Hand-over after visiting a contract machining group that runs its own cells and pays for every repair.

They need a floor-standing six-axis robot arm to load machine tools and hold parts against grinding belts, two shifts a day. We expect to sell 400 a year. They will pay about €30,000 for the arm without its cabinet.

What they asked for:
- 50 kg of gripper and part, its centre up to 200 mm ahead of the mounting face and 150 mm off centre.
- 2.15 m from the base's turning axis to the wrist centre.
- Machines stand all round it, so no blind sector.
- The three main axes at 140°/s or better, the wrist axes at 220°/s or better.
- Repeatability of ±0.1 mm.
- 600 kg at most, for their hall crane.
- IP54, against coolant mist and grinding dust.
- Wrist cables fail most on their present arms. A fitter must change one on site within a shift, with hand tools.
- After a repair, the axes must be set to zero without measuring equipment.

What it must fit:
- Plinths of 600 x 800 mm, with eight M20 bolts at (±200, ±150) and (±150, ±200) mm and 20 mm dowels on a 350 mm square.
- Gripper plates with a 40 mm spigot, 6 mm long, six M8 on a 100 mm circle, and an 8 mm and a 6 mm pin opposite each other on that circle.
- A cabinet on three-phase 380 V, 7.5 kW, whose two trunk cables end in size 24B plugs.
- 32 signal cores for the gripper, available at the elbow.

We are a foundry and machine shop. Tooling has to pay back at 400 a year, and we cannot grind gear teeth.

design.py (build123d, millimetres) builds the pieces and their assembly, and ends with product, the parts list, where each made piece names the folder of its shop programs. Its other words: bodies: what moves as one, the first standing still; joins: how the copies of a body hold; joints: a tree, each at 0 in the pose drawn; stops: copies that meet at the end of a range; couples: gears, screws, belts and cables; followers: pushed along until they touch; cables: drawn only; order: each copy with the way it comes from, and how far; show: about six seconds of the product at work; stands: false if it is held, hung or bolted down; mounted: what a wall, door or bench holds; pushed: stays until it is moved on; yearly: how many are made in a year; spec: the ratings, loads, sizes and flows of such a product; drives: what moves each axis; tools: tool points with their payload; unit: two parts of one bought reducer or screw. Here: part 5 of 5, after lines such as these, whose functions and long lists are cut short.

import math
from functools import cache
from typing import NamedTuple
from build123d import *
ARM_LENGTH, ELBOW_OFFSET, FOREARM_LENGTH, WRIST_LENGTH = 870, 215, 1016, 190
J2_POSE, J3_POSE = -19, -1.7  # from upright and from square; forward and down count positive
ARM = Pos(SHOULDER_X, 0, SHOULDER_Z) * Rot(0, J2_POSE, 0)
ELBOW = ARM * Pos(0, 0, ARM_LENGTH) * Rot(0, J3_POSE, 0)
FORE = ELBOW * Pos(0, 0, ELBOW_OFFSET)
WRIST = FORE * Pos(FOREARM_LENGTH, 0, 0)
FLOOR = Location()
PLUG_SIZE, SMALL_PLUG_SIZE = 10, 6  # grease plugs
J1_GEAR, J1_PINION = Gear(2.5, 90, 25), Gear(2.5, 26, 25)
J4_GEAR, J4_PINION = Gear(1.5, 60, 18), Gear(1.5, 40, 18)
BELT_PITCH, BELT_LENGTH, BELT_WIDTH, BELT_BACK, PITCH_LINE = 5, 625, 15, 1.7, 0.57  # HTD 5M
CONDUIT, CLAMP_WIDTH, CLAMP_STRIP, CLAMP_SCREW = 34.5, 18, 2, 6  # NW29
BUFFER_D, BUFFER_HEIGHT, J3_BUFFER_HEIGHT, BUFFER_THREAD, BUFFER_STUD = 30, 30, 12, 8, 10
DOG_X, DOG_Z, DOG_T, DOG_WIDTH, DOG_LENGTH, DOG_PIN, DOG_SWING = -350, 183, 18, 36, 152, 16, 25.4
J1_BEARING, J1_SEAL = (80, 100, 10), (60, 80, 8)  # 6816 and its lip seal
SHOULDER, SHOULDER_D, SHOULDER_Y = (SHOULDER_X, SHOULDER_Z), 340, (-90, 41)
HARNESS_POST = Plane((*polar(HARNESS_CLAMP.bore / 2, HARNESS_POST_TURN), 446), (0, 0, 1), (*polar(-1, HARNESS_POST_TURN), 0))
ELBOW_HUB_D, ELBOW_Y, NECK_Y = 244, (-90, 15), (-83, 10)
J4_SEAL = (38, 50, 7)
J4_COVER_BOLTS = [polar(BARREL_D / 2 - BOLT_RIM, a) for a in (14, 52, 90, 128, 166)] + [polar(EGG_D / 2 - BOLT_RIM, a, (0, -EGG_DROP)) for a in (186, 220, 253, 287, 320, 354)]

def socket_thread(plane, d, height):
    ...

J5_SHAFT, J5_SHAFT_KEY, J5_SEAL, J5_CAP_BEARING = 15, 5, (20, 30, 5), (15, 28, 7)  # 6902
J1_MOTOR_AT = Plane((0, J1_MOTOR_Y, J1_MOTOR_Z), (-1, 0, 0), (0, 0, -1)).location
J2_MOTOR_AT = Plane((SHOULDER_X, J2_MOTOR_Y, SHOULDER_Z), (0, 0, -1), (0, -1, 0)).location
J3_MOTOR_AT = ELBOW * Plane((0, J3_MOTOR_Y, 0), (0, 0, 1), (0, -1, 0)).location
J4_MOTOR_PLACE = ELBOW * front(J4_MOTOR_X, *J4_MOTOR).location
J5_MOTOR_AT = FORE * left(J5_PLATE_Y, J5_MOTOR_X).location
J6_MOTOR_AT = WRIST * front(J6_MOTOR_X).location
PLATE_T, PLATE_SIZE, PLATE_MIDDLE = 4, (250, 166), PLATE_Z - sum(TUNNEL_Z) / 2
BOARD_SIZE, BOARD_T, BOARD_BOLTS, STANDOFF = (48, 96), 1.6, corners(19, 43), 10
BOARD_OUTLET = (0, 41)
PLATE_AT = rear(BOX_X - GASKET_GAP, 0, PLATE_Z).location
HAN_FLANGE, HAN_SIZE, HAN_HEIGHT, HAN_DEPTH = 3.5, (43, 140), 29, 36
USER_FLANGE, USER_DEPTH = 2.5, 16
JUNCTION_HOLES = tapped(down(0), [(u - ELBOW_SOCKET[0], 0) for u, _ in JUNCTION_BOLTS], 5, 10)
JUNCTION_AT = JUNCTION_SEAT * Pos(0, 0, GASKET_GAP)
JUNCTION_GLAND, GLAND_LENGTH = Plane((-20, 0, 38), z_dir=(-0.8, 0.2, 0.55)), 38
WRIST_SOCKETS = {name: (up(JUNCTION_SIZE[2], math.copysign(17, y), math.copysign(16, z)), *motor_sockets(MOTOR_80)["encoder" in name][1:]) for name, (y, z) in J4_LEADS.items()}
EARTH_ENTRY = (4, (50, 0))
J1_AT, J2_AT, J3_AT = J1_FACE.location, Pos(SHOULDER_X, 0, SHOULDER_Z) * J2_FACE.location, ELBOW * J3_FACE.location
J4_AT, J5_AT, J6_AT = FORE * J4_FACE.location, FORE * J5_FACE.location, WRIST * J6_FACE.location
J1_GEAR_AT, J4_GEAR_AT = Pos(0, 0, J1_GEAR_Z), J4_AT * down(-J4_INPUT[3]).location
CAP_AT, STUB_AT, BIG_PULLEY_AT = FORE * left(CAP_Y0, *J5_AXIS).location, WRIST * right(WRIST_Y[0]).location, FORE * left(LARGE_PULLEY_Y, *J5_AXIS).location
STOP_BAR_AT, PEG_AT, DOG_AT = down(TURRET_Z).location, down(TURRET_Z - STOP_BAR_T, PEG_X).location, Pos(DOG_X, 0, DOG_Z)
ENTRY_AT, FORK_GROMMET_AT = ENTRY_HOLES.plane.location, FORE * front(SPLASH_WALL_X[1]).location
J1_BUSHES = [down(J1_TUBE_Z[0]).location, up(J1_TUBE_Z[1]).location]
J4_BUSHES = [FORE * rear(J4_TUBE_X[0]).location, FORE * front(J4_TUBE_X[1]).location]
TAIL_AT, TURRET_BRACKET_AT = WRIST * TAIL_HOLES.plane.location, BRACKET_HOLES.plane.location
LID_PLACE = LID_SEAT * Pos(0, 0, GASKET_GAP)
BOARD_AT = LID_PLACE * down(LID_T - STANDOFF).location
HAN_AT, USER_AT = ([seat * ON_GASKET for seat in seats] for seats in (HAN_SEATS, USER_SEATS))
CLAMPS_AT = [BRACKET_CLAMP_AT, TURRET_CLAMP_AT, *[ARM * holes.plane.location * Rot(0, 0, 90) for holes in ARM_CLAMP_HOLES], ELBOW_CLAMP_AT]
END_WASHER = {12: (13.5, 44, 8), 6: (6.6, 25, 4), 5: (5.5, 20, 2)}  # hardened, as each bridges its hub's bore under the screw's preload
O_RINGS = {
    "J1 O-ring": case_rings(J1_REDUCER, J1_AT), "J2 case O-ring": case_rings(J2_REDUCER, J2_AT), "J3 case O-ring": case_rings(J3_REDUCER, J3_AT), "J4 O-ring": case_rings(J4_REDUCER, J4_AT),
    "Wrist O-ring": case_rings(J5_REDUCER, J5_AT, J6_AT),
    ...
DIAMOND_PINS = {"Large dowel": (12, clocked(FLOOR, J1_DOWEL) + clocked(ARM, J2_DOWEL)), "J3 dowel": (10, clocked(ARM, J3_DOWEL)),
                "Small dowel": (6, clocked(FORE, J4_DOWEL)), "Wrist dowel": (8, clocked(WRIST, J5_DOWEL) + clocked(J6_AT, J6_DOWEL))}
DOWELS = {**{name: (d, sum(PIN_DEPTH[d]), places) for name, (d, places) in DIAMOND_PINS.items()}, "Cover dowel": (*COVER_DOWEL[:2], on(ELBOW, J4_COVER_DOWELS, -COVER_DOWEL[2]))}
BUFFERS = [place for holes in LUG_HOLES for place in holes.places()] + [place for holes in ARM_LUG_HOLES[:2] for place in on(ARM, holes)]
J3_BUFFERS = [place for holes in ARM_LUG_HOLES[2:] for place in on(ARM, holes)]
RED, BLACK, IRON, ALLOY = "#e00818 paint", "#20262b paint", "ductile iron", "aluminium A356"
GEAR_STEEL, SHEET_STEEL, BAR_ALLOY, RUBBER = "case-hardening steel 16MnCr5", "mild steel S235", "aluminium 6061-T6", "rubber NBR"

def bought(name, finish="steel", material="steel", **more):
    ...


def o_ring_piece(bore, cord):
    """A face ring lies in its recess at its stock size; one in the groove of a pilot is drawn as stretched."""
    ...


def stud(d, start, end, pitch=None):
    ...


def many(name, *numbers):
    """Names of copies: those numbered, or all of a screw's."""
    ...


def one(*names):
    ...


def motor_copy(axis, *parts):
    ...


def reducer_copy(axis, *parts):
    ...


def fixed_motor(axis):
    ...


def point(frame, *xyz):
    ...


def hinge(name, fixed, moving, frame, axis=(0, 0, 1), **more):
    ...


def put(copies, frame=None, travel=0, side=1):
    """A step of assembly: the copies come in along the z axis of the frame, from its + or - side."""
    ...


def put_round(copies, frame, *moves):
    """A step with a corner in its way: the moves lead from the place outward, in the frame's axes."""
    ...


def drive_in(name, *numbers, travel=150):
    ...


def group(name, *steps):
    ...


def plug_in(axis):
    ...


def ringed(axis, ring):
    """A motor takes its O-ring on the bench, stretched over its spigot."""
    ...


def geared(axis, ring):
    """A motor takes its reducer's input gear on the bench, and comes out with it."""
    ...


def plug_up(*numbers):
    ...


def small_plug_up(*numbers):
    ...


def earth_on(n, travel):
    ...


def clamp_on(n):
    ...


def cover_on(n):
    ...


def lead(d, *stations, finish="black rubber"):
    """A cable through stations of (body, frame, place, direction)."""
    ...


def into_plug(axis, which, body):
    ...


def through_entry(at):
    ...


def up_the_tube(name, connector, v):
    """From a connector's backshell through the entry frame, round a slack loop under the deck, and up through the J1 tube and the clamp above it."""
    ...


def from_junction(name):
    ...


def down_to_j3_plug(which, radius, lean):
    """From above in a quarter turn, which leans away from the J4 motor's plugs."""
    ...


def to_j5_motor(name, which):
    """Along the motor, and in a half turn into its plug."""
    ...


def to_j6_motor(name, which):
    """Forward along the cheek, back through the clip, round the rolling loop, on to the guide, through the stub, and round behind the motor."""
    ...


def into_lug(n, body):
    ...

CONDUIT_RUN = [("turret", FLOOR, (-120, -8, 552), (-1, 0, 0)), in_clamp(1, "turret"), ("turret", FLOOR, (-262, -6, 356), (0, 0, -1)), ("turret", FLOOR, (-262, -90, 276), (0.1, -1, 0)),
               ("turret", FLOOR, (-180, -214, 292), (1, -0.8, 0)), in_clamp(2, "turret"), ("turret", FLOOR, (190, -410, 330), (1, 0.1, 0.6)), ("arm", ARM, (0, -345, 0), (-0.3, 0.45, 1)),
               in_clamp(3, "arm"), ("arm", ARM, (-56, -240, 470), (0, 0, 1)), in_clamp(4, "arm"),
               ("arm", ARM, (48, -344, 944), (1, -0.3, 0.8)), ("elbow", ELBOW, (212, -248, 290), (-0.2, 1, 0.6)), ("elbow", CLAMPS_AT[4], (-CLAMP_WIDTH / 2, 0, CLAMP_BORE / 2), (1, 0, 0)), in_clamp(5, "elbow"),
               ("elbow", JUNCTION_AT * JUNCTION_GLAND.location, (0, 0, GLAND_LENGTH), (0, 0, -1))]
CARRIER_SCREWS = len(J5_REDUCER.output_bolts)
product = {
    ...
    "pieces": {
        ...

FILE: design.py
        **{name: bought(f"diamond locating pin {d} x {length}, hardened and ground, shank r6 and head g6") if name in DIAMOND_PINS else {"bought": f"ISO2338 {d}x{length}"} for name, (d, length, _) in DOWELS.items()},
        **{name: o_ring_piece(bore, cord) for name, (bore, cord, _) in O_RINGS.items()},
        "Seam O-ring": bought("O-ring NBR 205 x 1.5", "black rubber", RUBBER),
        **{f"{name} {ring}": bought(kind) for name, kind in (("J1 gear bearing", "ball bearing 6816, 80 x 100 x 10"), ("Fork bearing", "ball bearing 6912-2RS, 60 x 85 x 13")) for ring in ("inner", "outer")},
        "Cap bearing inner": {"bought": "BEARING 6902"}, "Cap bearing outer": {"bought": "BEARING 6902"},
        **{name: bought("radial shaft seal DIN 3760 FKM {} x {} x {}".format(*sizes), "black rubber", "rubber FKM") for name, sizes in (("J1 tube seal", J1_SEAL), ("J4 tube seal", J4_SEAL), ("J5 input seal", J5_SEAL))},
        "Belt": bought(f"toothed belt HTD {BELT_LENGTH}-5M-{BELT_WIDTH}", "black rubber", "rubber CR", grams=40),
        **{name: bought("hardened steel washer {} x {} x {}, 48 HRC".format(*END_WASHER[size])) for name, size in (("J1 pinion washer", 12), ("Shaft end washer", 6), ("Pulley washer", 5))},
        "Pulley key": bought("parallel key DIN 6885 B 5 x 5 x 10"), "Pulley shim": bought("ground spacer ring 15 x 21 x 4"), "Motor plate washer": {"bought": "ISO7089 M6"}, "Standoff": {"bought": f"STANDOFF M3x{STANDOFF}"},
        "Cap snap ring": bought("lugless snap ring SB 28 for a 28 bore, 1.2 thick", "blackened steel", "spring steel", flexible=True), "Loop clip": bought("rubber-lined P-clip DIN 3016 for two 6 leads", grams=8),
        "Dog pivot": bought("shoulder screw ISO 7379 16 x 20, M12", "blackened steel", threads=stud(12, 0, -17)), "Dog washer": bought("support washer DIN 988, 16 x 22 x 1.5"),
        "Grease plug": {"bought": f"ISO4026 M{PLUG_SIZE}x{PLUG_SIZE}", "finish": RED}, "Small grease plug": {"bought": f"ISO4026 M{SMALL_PLUG_SIZE}x{SMALL_PLUG_SIZE}"},
        **{name: bought(f"polyurethane stop buffer {BUFFER_D} x {height} with M{BUFFER_THREAD} stud", "#c81018 plastic", "TPU", grams=grams, threads=stud(BUFFER_THREAD, 0, -BUFFER_STUD))
           for name, height, grams in (("Buffer", BUFFER_HEIGHT, 40), ("J3 buffer", J3_BUFFER_HEIGHT, 25))},
        "Conduit clamp": bought("rubber-lined two-hole saddle clamp for NW29 conduit", RED, grams=60),
        "Harness clamp": bought("rubber-lined two-hole saddle cable clamp for a 42 bundle", grams=120), "Lead clamp": bought("rubber-lined two-hole saddle cable clamp for an 18 bundle", grams=30),
        "Stub grommet": bought("split cable grommet 26, for two leads of 6", "black rubber", RUBBER), "Earth lug": bought("crimp ring terminal DIN 46234 6-6", material="copper"),
        "Fork grommet": bought("split cable grommet for a 40 hole, for four leads of 6 and 7", "black rubber", RUBBER), "Earth washer": bought("serrated lock washer DIN 6798 A 6.4", "zinc steel"),
        "Cable entry frame": bought("split cable entry frame size 24B, IP65, with strain-relief grommets and foam gasket", "black plastic", "PA6-GF30", grams=160),
        "Bulkhead connector": bought("heavy-duty connector size 24B, bulkhead housing with two levers and a hinged frame of clip-in modules, 500 V 70 A", "grey paint", "aluminium", grams=480),
        "User socket": bought("flanged circular socket D38999, shell 15, 37 contacts", BLACK, "aluminium", grams=40),
        "Connector gasket": bought("flange gasket for a size 24B housing", "black rubber", RUBBER), "Socket gasket": bought("flange gasket for a D38999 socket, shell 15", "black rubber", RUBBER),
        "Junction box": bought("split distribution box IP65, NW29 gland to five cable glands, two M15 and two M12 sockets", RED, "aluminium", grams=450,
                               threads=JUNCTION_HOLES.threads() + [socket_thread(*wrist_socket) for wrist_socket in WRIST_SOCKETS.values()]),
    },
    "bodies": {
        "base": one("Base"),
        "dog": one("Stop dog"),
        "turret": one("Turret", "Stop bar", "Stop peg", "Clamp arm", "Turret bracket", "J1 gear bearing outer", "J1 tube seal", "J1 O-ring", "J2 case O-ring", "Peg screw", "Harness clamp") + reducer_copy(1, "case") + reducer_copy(2, "case")
        + fixed_motor(1) + fixed_motor(2) + many("J1 case screw") + many("J2 case screw") + many("Large motor screw") + many("Stop bar screw") + many("Clamp arm screw") + many("Bracket screw", 1, 2)
        + many("Conduit clamp", 1, 2) + many("Clamp screw", 1, 2, 3, 4, 11, 12) + many("Grease plug", 2, 3, 4) + many("Pilot O-ring", 1, 2),
        "j1 input": reducer_copy(1, "input") + one("J1 centre gear", "J1 gear bearing inner") + many("J1 gear screw"),
        "j1 rotor": motor_copy(1, "rotor") + one("J1 pinion", "J1 pinion washer", "J1 pinion screw"),
        "j2 rotor": motor_copy(2, "rotor") + reducer_copy(2, "input") + one("J2 input screw"),
        "arm": one("Lower arm", "Shoulder cover", "Elbow cover", "J2 carrier O-ring", "J3 carrier O-ring", "J3 dowel") + reducer_copy(2, "carrier") + reducer_copy(3, "carrier") + many("Large dowel", 2)
        + many("J2 carrier screw") + many("J3 carrier screw") + many("Hub cover screw") + many("Buffer", 3, 4) + many("J3 buffer", 1, 2) + many("Conduit clamp", 3, 4) + many("Clamp screw", 5, 6, 7, 8)
        + many("Earth washer", 2) + many("Earth lug", 2) + many("Earth screw", 2) + many("Grease plug", 5, 6),
        "elbow": one("Elbow housing", "Gear cover", "Elbow bracket", "Clamp bracket", "Junction box", "Junction gasket", "J3 case O-ring", "J3 motor O-ring", "J4 O-ring", "J4 motor O-ring", "Seam O-ring", "J4 tube seal")
        + reducer_copy(3, "case") + reducer_copy(4, "case") + fixed_motor(3) + fixed_motor(4)
        + many("J3 case screw") + many("J3 motor screw") + many("J4 motor screw") + many("J4 case screw") + many("Gear cover screw") + many("Junction screw") + many("Bracket screw", 3, 4, 5, 6) + many("Cover dowel", 1, 2)
        + many("Wrist power plug", 1, 2) + many("Wrist encoder plug", 1, 2) + many("Lead clamp", 2) + many("Clamp screw", 15, 16)
        + many("User socket", 2) + many("Socket gasket", 2) + many("Small screw", 9, 10, 11, 12) + many("Conduit clamp", 5) + many("Clamp screw", 9, 10) + many("Grease plug", 7, 8) + many("Earth washer", 3) + many("Earth lug", 3) + many("Earth screw", 3),
        "j3 rotor": motor_copy(3, "rotor") + reducer_copy(3, "input") + one("J3 input screw"),
        "j4 rotor": motor_copy(4, "rotor") + one("J4 pinion", "Shaft end washer", "Shaft end screw"),
        "j4 input": reducer_copy(4, "input") + one("J4 centre gear") + many("J4 gear screw"),
        "forearm": one("Forearm", "J4 cable tube", "J5 motor plate", "Belt", "J5 input cap", "J5 input seal", "Fork bearing outer", "Wrist O-ring", "Fork O-ring", "J4 carrier O-ring", "Lead clamp", "Fork grommet", "J5 stop pin")
        + one("Cap snap ring", "Loop clip", "Clip screw", "Small dowel")
        + many("J4 tube bush", 1, 2) + many("Small grease plug", 1, 2) + many("Clamp screw", 13, 14) + reducer_copy(4, "carrier") + reducer_copy(5, "case") + fixed_motor(5)
        + many("Side cover", 1, 2) + many("Cover gasket", 1, 2) + many("Cap bearing outer", 1, 2) + many("J4 carrier screw") + many("J5 case screw") + many("J5 motor screw")
        + many("Motor plate screw") + many("Motor plate washer", 1, 2, 3, 4) + many("Side cover screw"),
        "j5 rotor": motor_copy(5, "rotor") + one("Motor pulley", "Inner pulley flange", "Outer pulley flange") + many("Shaft end washer", 2) + many("Shaft end screw", 2),
        "j5 input": reducer_copy(5, "input") + one("Reducer pulley", "Pulley key", "Pulley shim", "Pulley washer", "Pulley screw") + many("Cap bearing inner", 1, 2),
        "wrist": one("Wrist body", "J5 stub", "Fork bearing inner", "J6 motor adapter", "J6 motor cover", "J6 cover gasket", "J6 motor O-ring", "J5 carrier O-ring", "Adapter O-ring", "Stub grommet", "Wrist dowel", "Lead guide", "Guide lid")
        + reducer_copy(5, "carrier") + reducer_copy(6, "case") + fixed_motor(6) + many("Wrist O-ring", 2) + many("Pilot O-ring", 3)
        + many("Small grease plug", 3, 4) + many("Wrist carrier screw")[:CARRIER_SCREWS] + many("Stub screw") + many("Guide screw") + many("J6 case screw") + many("J6 motor screw") + many("Tail screw"),
        "j6 rotor": motor_copy(6, "rotor") + reducer_copy(6, "input") + one("J6 input screw"),
        "flange": one("Tool flange", "J6 carrier O-ring") + reducer_copy(6, "carrier") + many("Wrist dowel", 2) + many("Small grease plug", 5) + many("Wrist carrier screw")[CARRIER_SCREWS:],
    },
    # Every screw but the earth screws is also set with locking compound, and the grease plugs and the screws through a grease room with sealant
    # The standoffs are clinched into the lid by their pressing
    "joins": [[a, b, "press"] for a, b in (
        ("J1 cable tube-1", "J1 reducer carrier-1"), ("J4 cable tube-1", "Forearm-1"), ("J1 tube seal-1", "Turret-1"), ("J4 tube seal-1", "Elbow housing-1"), ("J5 input seal-1", "J5 input cap-1"),
        ("J1 gear bearing inner-1", "J1 centre gear-1"), ("J1 gear bearing outer-1", "Turret-1"), ("Fork bearing inner-1", "J5 stub-1"), ("Fork bearing outer-1", "Forearm-1"),
        ("Cap bearing outer-1", "J5 input cap-1"), ("Cap bearing outer-2", "J5 input cap-1"), ("Large dowel-1", "Base-1"), ("Large dowel-2", "Lower arm-1"), ("J3 dowel-1", "Lower arm-1"),
        ("Cover dowel-1", "Elbow housing-1"), ("Cover dowel-2", "Elbow housing-1"), ("Small dowel-1", "Forearm-1"), ("Wrist dowel-1", "Wrist body-1"), ("Wrist dowel-2", "Tool flange-1"), ("Stub grommet-1", "J5 stub-1"),
        ("Fork grommet-1", "Forearm-1"), *[(f"J{axis} tube bush-{n}", f"J{axis} cable tube-1") for axis in (1, 4) for n in (1, 2)],
        *[(copy, "Battery lid-1") for copy in many("Standoff", 1, 2, 3, 4)])],
    "joints": [
        hinge("J1", "base", "turret", J1_GEAR_AT, range=[-180, 180]),
        hinge("J2", "turret", "arm", ARM * Pos(0, SHOULDER_Y[0], 0), (0, 1, 0), range=[-90 - J2_POSE, 135 - J2_POSE]),
        hinge("J3", "arm", "elbow", ELBOW * Pos(0, ELBOW_Y[0], 0), (0, 1, 0), range=[-185 - J3_POSE, 80 - J3_POSE]),
        hinge("J4", "elbow", "forearm", J4_AT, range=[-360, 360]),
        hinge("J5", "forearm", "wrist", WRIST, (0, 1, 0), range=[-125, 125]),
        hinge("J6", "wrist", "flange", J6_AT, range=[-360, 360]),
        hinge("dog", "base", "dog", DOG_AT, range=[-DOG_SWING, DOG_SWING]),
        hinge("j1 input", "turret", "j1 input", J1_GEAR_AT), hinge("j1 rotor", "turret", "j1 rotor", J1_MOTOR_AT), hinge("j2 rotor", "turret", "j2 rotor", J2_MOTOR_AT), hinge("j3 rotor", "elbow", "j3 rotor", J3_MOTOR_AT),
        hinge("j4 input", "elbow", "j4 input", J4_GEAR_AT), hinge("j4 rotor", "elbow", "j4 rotor", J4_MOTOR_PLACE), hinge("j5 input", "forearm", "j5 input", CAP_AT), hinge("j5 rotor", "forearm", "j5 rotor", J5_MOTOR_AT),
        hinge("j6 rotor", "wrist", "j6 rotor", J6_MOTOR_AT),
    ],
    "stops": [{"joint": "dog", "at": way * DOG_SWING, "between": ["Stop dog-1", f"Buffer-{n}"]} for n, way in ((1, 1), (2, -1))],
    "followers": [{"joint": "dog", "between": ["Stop dog-1", "Stop peg-1"], "pushed": True}],
    "couples": [
        *[{"follows": f"j{axis} {'rotor' if axis in (2, 3, 6) else 'input'}", "drive": f"J{axis}", "ratio": ratio, "between": reducer_copy(axis, "input", "carrier"), "unit": True}
          for axis, ratio in ((1, -34.86), (2, -141), (3, 125.21), (4, 69), (5, 81), (6, 81))],
        {"follows": "j1 rotor", "drive": "j1 input", "ratio": J1_GEAR.teeth / J1_PINION.teeth, "between": ["J1 pinion-1", "J1 centre gear-1"]},
        {"follows": "j4 rotor", "drive": "j4 input", "ratio": J4_GEAR.teeth / J4_PINION.teeth, "between": ["J4 pinion-1", "J4 centre gear-1"]},
        {"follows": "j5 rotor", "drive": "j5 input", "between": ["Motor pulley-1", "Reducer pulley-1"], "belt": "Belt-1"},
    ],
    # rated and peak: no more than the lesser of the reducer's figure and the motor's torque through 80% efficient gearing
    # The controller brakes each axis within its range; the stops and their buffers are for a slow overrun.
    # At these speeds the motors turn 3460, 3760, 3920, 4490, 4510 and 5000 rpm.
    "drives": [{"joint": f"J{axis}", "by": motor_copy(axis, "stator", "rotor"), "rated": rated, "peak": peak, "speed": speed, "brake": True}
               for axis, rated, peak, speed in ((1, 1960, 4900, 172), (2, 3136, 7840, 160), (3, 1430, 4000, 188), (4, 260, 670, 260), (5, 245, 612, 260), (6, 120, 360, 370))],
    "tools": [{"on": "Tool flange-1", "at": point(WRIST, WRIST_LENGTH, 0, 0), "payload_kg": 50}],

    # The cabinet's two trunk cables end at the base's connectors; its drivers, brake outputs, contactors and stop button are in it.
    # Motor rail: cabinet drivers, 3 x 380 V, through the power connector (70 A contacts on J1 and J2, 40 A on J3, 16 A on the rest). Each motor has its own lead and plug: 70 A, 30 A on J3, 14 A on J4 to J6.
    # Rated current, peak for 3 s, and wire: J1 19 A, 34 A and J2 19 A, 46 A, 6 mm2; J3 10 A, 28 A, 2.5 mm2; J4, J5 3 A, 8 A, 1 mm2; J6 2 A, 6 A, 0.5 mm2.
    # So wound, the motors' back voltage at full speed is 315, 340, 340, 290, 290 and 290 V.
    # Brake rail: cabinet, 24 V 5 A, one output a brake (0.3 to 1 A), on a pair in each motor's power lead. Each power lead carries its earth.
    # Earth: lugs on serrated washers and bare faces in the base, in the lower arm and on the elbow bracket; the other links through their motors' flanges. The base's milled pad has two threads for the work cell's bond.
    # Encoder rail: cabinet, 5 V 1.5 A and RS-485 to each driver, through the signal connector. Battery rail: battery board, 3.6 V, 60 uA an encoder, into the same leads.
    # J1 and J2 have leads of their own. Those of J3 to J6 and the 24 V 2 A user line run as one loose bundle to the junction box, where the main harness ends in J3's and J4's plugs and the wrist's sockets.
    # That harness is crimped and tested on the bench, in its conduit. Its upper ends go through the lower arm's windows; its lower ends, each in a module of 34 x 15, go down the J1 tube and clip into the connectors' frames.
    # J5 and J6 have leads of their own from there, with a plug at each end. They have 2.4 m between the elbow's clamp and the fork's grommet: 150 degrees a metre at the end of J4's range.
    # J1 twists its leads over the metre between the entry frame and the clamp on the turret; the conduit only begins beyond that clamp.
    # The connectors' backshells have a gland that grips each lead; the lower arm's earth leaves the conduit at a tee
    "cables": [
        lead(CONDUIT, *CONDUIT_RUN, finish="#d8d8dc plastic"),
        # Motor, encoder, battery and user leads
        # The bundle starts behind the power connector, where the cores of the signal connector and of the user socket join it; inside the conduit it is not drawn
        lead(*up_the_tube("bundle", 0, 0), CONDUIT_RUN[0]),
        lead(*up_the_tube("J1 power", 0, 30), ("turret", FLOOR, (-70, 22, 508), (-1, 0.1, 0.2)), into_plug(1, 0, "turret")),
        lead(*up_the_tube("J1 encoder", 1, 14), ("turret", FLOOR, (-36, 28, 570), (-0.3, 0.1, 1)), ("turret", FLOOR, (-100, 36, 648), (-0.6, 0.6, 0.4)), into_plug(1, 1, "turret")),
        lead(*up_the_tube("J2 power", 0, -30), ("turret", FLOOR, (50, 32, 500), (1, 0.6, 0)), ("turret", FLOOR, (112, 74, 462), (1, 0.8, -0.7)), into_plug(2, 0, "turret")),
        lead(*up_the_tube("J2 encoder", 1, -14), ("turret", FLOOR, (55, 22, 524), (1, 0.9, 0.2)), ("turret", FLOOR, (120, 110, 490), (0.3, 1, -0.4)), into_plug(2, 1, "turret")),
        lead(*from_junction("J3 power"), *down_to_j3_plug(0, 36, -64)), lead(*from_junction("J3 encoder"), *down_to_j3_plug(1, 28, 0)),
        lead(*from_junction("J4 power"), ("elbow", ELBOW, (28, 42, 206), (0.2, 0.4, -1)), into_plug(4, 0, "elbow")),
        lead(*from_junction("J4 encoder"), ("elbow", ELBOW, (24, 56, 200), (0, 0, -1)), into_plug(4, 1, "elbow")),
        lead(*to_j5_motor("J5 power", 0)), lead(*to_j5_motor("J5 encoder", 1)), lead(*to_j6_motor("J6 power", 0)), lead(*to_j6_motor("J6 encoder", 1)),
        lead(5, ("base", HAN_AT[1], (0, 42, -HAN_DEPTH), (0, 0, -1)), ("base", BOARD_AT, (*BOARD_OUTLET, BOARD_T + 7), (0, 0, -1))),
        lead(6, ("elbow", JUNCTION_AT * JUNCTION_GLAND.location, (0, 0, GLAND_LENGTH), (0, 0, -1)), ("elbow", USER_AT[1], (0, 0, -USER_DEPTH), (0, 0, 1))),
        lead(8, ("base", USER_AT[0], (0, 0, -USER_DEPTH), (0, 0, -1)), ("base", PLATE_AT, (-45, PLATE_MIDDLE - 30, -76), (1, -0.4, 0)), ("base", HAN_AT[0], (-10, -46, -HAN_DEPTH), (0, 0, 1))),
        # Earth leads
        lead(EARTH_ENTRY[0], ("base", HAN_AT[0], (10, 48, -HAN_DEPTH), (0, 0, -1)), *through_entry(EARTH_ENTRY[1]), into_lug(1, "base"), finish="green plastic"),
        lead(4, ("arm", CLAMPS_AT[2], (-90, 0, 56), (0, 0.2, -1)), into_lug(2, "arm"), finish="green plastic"),
        lead(*from_junction("earth"), into_lug(3, "elbow"), finish="green plastic"),
    ],
    "order": [
        group("J1 unit", put(reducer_copy(1)), put("J1 O-ring-1", FLOOR, 80), put("J1 cable tube-1", FLOOR, 200), *[put(f"J1 tube bush-{n}", J1_BUSHES[n - 1], 40) for n in (1, 2)],
              put("J1 centre gear-1", FLOOR, 120), drive_in("J1 gear screw"), put(one("J1 gear bearing inner", "J1 gear bearing outer"), FLOOR, 80)),
        group("turret unit", put("Turret-1"), put("J1 tube seal-1", J1_AT, 150), put("@J1 unit", J1_AT, 200), drive_in("J1 case screw"), put("Stop bar-1", J1_AT, 150), drive_in("Stop bar screw"), put("Stop peg-1", J1_AT, 100),
              drive_in("Peg screw"), put("Clamp arm-1", J1_AT, 150), drive_in("Clamp arm screw"), put("Turret bracket-1", TURRET_BRACKET_AT, 20), drive_in("Bracket screw", 1, 2, travel=20), *clamp_on(1), *clamp_on(2),
              *plug_up(2, 3, 4), put_round("Harness clamp-1", HARNESS_POST.location, (0, 0, 10), (60, 0, 0), (0, 150, 0), (300, 0, 0)), drive_in("Clamp screw", 11, 12, travel=350)),
        # The base lies on an open stand, and comes down to the floor only when the carrier's screws are tight from below.
        group("base unit", put("Base-1"), put("Large dowel-1", FLOOR, 100), put("Drain O-ring-1", FLOOR, 100), *plug_up(1), *[put(f"Buffer-{n}", BUFFERS[n - 1], 14) for n in (1, 2)],
              put("Dog washer-1", FLOOR, 80), put("Stop dog-1", FLOOR, 80), put("Dog pivot-1", FLOOR, 80), *earth_on(1, 150), put("Cable entry frame-1", ENTRY_AT, 200), drive_in("Entry screw", travel=200),
              put("@turret unit", FLOOR, 100), drive_in("J1 carrier screw", travel=200)),
        put("@base unit"),
        group("J1 drive", *ringed(1, "Pilot O-ring-1"), put("J1 pinion-1", J1_MOTOR_AT, 100), put("J1 pinion washer-1", J1_MOTOR_AT, 30), drive_in("J1 pinion screw")),
        put("@J1 drive", FLOOR, 400), drive_in("Large motor screw", 1, 2, 3, 4, travel=350), *plug_in(1),
        group("J2 unit", put(reducer_copy(2, "case", "carrier")), put("J2 case O-ring-1", J2_AT, 50, -1), put("J2 carrier O-ring-1", J2_AT, 30)),
        group("J2 drive", *geared(2, "Pilot O-ring-2")),
        put("@J2 unit", J2_AT, 200), drive_in("J2 case screw"), put("@J2 drive", J2_AT, 350, -1), drive_in("Large motor screw", 5, 6, 7, 8, travel=350), *plug_in(2),
        group("arm unit", put("Lower arm-1"), put("Large dowel-2", J2_AT, 100, -1), put("J3 dowel-1", J2_AT, 100, -1), *[put(f"Buffer-{n}", BUFFERS[n - 1], 14) for n in (3, 4)],
              *[put(f"J3 buffer-{n}", J3_BUFFERS[n - 1], 14) for n in (1, 2)], *clamp_on(3), *clamp_on(4), *earth_on(2, 150), *plug_up(5, 6)),
        put("@arm unit", J2_AT, 200), drive_in("J2 carrier screw"), put("Shoulder cover-1", J2_AT, 150), drive_in("Hub cover screw", 1, 2, 3),
        group("J3 unit", put(reducer_copy(3, "case", "carrier")), put("J3 case O-ring-1", J3_AT, 50, -1), put("J3 carrier O-ring-1", J3_AT, 30)),
        group("J3 drive", *geared(3, "J3 motor O-ring-1")),
        group("J4 drive", *ringed(4, "J4 motor O-ring-1"), put("J4 pinion-1", J4_AT, 60), put("Shaft end washer-1", J4_AT, 30), drive_in("Shaft end screw", 1)),
        group("elbow unit", put("Elbow housing-1"), *plug_up(7), put("J4 tube seal-1", J4_AT, 60), put(many("Cover dowel", 1, 2), J4_AT, 30),
              put_round("Lead clamp-2", ELBOW, (0, 0, 10), (-70, 0, 0), (0, 0, 100)), drive_in("Clamp screw", 15, 16), put_round("@J4 drive", ELBOW, (-48, 0, 0), (0, 150, 0)), drive_in("J4 motor screw", travel=400), *plug_in(4),
              put("@J3 unit", J3_AT, 150), drive_in("J3 case screw"), put("@J3 drive", J3_AT, 250, -1), drive_in("J3 motor screw", travel=250), *plug_in(3),
              put("Clamp bracket-1", J3_AT, 50), drive_in("Bracket screw", 5, 6), *clamp_on(5)),
        group("junction", put("Elbow bracket-1"), put("Junction gasket-1", JUNCTION_AT, 200), put("Junction box-1", JUNCTION_AT, 200), drive_in("Junction screw"),
              put("Socket gasket-2", USER_AT[1], 40), put("User socket-2", USER_AT[1], 40), drive_in("Small screw", 9, 10, 11, 12), *earth_on(3, 30)),
        put("@elbow unit", J3_AT, 200, -1), drive_in("J3 carrier screw"), put("Elbow cover-1", J3_AT, 150), drive_in("Hub cover screw", 4, 5, 6),
        put("@junction", J4_AT, 250, -1), drive_in("Bracket screw", 3, 4),
        group("flange unit", put("Tool flange-1"), put("Wrist dowel-2", J6_AT, 40, -1), *small_plug_up(5)),
        group("J6 unit", put(reducer_copy(6, "case", "carrier")), put("Wrist O-ring-2", J6_AT, 40, -1), put("J6 carrier O-ring-1", J6_AT, 20), put("@flange unit", J6_AT, 40),
              drive_in("Wrist carrier screw", *range(CARRIER_SCREWS + 1, 2 * CARRIER_SCREWS + 1))),
        group("J6 motor", *geared(6, "J6 motor O-ring-1")),
        group("J6 drive", put("J6 motor adapter-1"), put("Adapter O-ring-1", J6_AT, 30, -1), put("@J6 motor", J6_AT, 80, -1), drive_in("J6 motor screw"), *plug_in(6), put("@J6 unit", J6_AT, 60)),
        group("wrist unit", put("Wrist body-1"), put("Wrist dowel-1", J5_AT, 40, -1), put("J5 carrier O-ring-1", J5_AT, 40, -1), *small_plug_up(3, 4), put("Pilot O-ring-3", J6_AT, 20), put("@J6 drive", J6_AT, 260),
              drive_in("J6 case screw"), put("J6 cover gasket-1", TAIL_AT, 20), put("J6 motor cover-1", TAIL_AT, 20), drive_in("Tail screw")),
        group("J5 unit", put(reducer_copy(5)), put("Wrist O-ring-1", J5_AT, 40, -1)),
        group("stub unit", put("J5 stub-1"), put(one("Fork bearing inner", "Fork bearing outer"), STUB_AT, 50, -1), put("Stub grommet-1", STUB_AT, 20, -1)),
        group("cap unit", put("J5 input cap-1"), *small_plug_up(2), put("J5 input seal-1", CAP_AT, 40, -1), *[put([f"Cap bearing inner-{n}", f"Cap bearing outer-{n}"], CAP_AT, 40) for n in (1, 2)],
              put("Cap snap ring-1", CAP_AT, 20)),
        group("J5 drive", put("J5 motor plate-1"), put(motor_copy(5), J5_MOTOR_AT, 60, -1), drive_in("J5 motor screw", travel=200), put("Inner pulley flange-1", J5_MOTOR_AT, 50), put("Motor pulley-1", J5_MOTOR_AT, 50),
              *plug_in(5)),
        group("J4 tube unit", put("J4 cable tube-1"), *[put(f"J4 tube bush-{n}", J4_BUSHES[n - 1], 40) for n in (1, 2)]),
        # The stub goes into the fork with its bearing on, pressed by a sleeve on the outer ring. The motor plate's screws are tightened last, while the spring balance holds the belt taut.
        group("fork unit", put("Forearm-1"), put("Small dowel-1", J4_AT, 30, -1), put("@J4 tube unit", J4_AT, 60, -1), *small_plug_up(1), put_round("Fork grommet-1", FORE, (24, 0, 0), (0, -14, 0), (50, 0, 0), (0, -150, 0)),
              put("Lead clamp-1", J5_AT, 150), drive_in("Clamp screw", 13, 14), put("@wrist unit", J6_AT, 240), put("@stub unit", J5_AT, 60),
              put("Fork O-ring-1", J5_AT, 70, -1), put("@J5 unit", J5_AT, 120, -1), drive_in("Wrist carrier screw", *range(1, CARRIER_SCREWS + 1)), put("@cap unit", CAP_AT, 80), drive_in("J5 case screw"),
              drive_in("Stub screw"), put("J5 stop pin-1", J5_AT, 60), put("Lead guide-1", J5_AT, 40), put("Guide lid-1", J5_AT, 40), drive_in("Guide screw"), put("Loop clip-1", J5_AT, 40), drive_in("Clip screw"),
              put("@J5 drive", CAP_AT, 220), put("Belt-1", CAP_AT, 50), put("Outer pulley flange-1", CAP_AT, 30), put("Shaft end washer-2", CAP_AT, 30), drive_in("Shaft end screw", 2), put("Pulley shim-1", CAP_AT, 30), put("Pulley key-1", CAP_AT, 30),
              put("Reducer pulley-1", CAP_AT, 50), put("Pulley washer-1", CAP_AT, 20), drive_in("Pulley screw"), put(many("Motor plate washer", 1, 2, 3, 4), CAP_AT, 40), drive_in("Motor plate screw"), *cover_on(2)),
        group("J4 unit", put(reducer_copy(4)), put("J4 O-ring-1", J4_AT, 40), put("J4 carrier O-ring-1", J4_AT, 20)),
        group("forearm unit", put("Gear cover-1"), *plug_up(8), put("@J4 unit", J4_AT, 100, -1), drive_in("J4 case screw"), put("@fork unit", J4_AT, 160), drive_in("J4 carrier screw"),
              put("J4 centre gear-1", J4_AT, 80, -1), drive_in("J4 gear screw"), put("Seam O-ring-1", J4_AT, 80, -1)),
        put("@forearm unit", J4_AT, 100), *[put_round(copy, FORE, (72, 0, 0), (0, 2 * y, 2 * z)) for copy, (y, z) in zip(many("Gear cover screw"), J4_COVER_BOLTS)],
        # The wrist's leads, their coil drawn out straight, come back through the J4 tube with their plugs on, the power leads first; then they are plugged in, clamped and covered.
        *[put(f"Wrist {kind} plug-{n}", JUNCTION_AT, 20) for kind in ("power", "encoder") for n in (1, 2)], *cover_on(1),
        group("battery unit", put("Battery lid-1"), put(many("Standoff", 1, 2, 3, 4), LID_PLACE, 30), put("Battery board-1", BOARD_AT, 30), drive_in("Small screw", 1, 2, 3, 4)),
        group("plate unit", put("Connector plate-1"), put(many("Connector gasket", 1, 2), PLATE_AT, 30), put(many("Bulkhead connector", 1, 2), PLATE_AT, 60), drive_in("Connector screw"),
              put("Socket gasket-1", PLATE_AT, 30), put("User socket-1", PLATE_AT, 40), drive_in("Small screw", 5, 6, 7, 8), put("Lid gasket-1", PLATE_AT, 30), put("@battery unit", PLATE_AT, 60), drive_in("Lid screw")),
        put("Plate gasket-1", PLATE_AT, 30), put("@plate unit", PLATE_AT, 80), drive_in("Plate screw"),
    ],
    "show": [
        {"move": {"J1": -50, "J2": 62, "J3": 12, "J5": 35}, "seconds": 1.4},
        {"move": {"J6": 180}, "seconds": 0.7},
        {"move": {"J1": 0, "J2": 5, "J3": -15, "J4": 90, "J5": -60}, "seconds": 1.2},
        {"move": {"J1": 80, "J2": 48, "J3": 5, "J4": -60, "J5": 75, "J6": -180}, "seconds": 1.5},
        {"move": {"J1": 0, "J2": 0, "J3": 0, "J4": 0, "J5": 0, "J6": 0}, "seconds": 1.4},
    ],
    "stands": False,
    "mounted": ["Base-1"],
    "spec": {"grams": 530000, "volts": 380, "watts": 7500, "ip": 54, "mates": [["Tool flange-1", "PCD 100"]]},
}
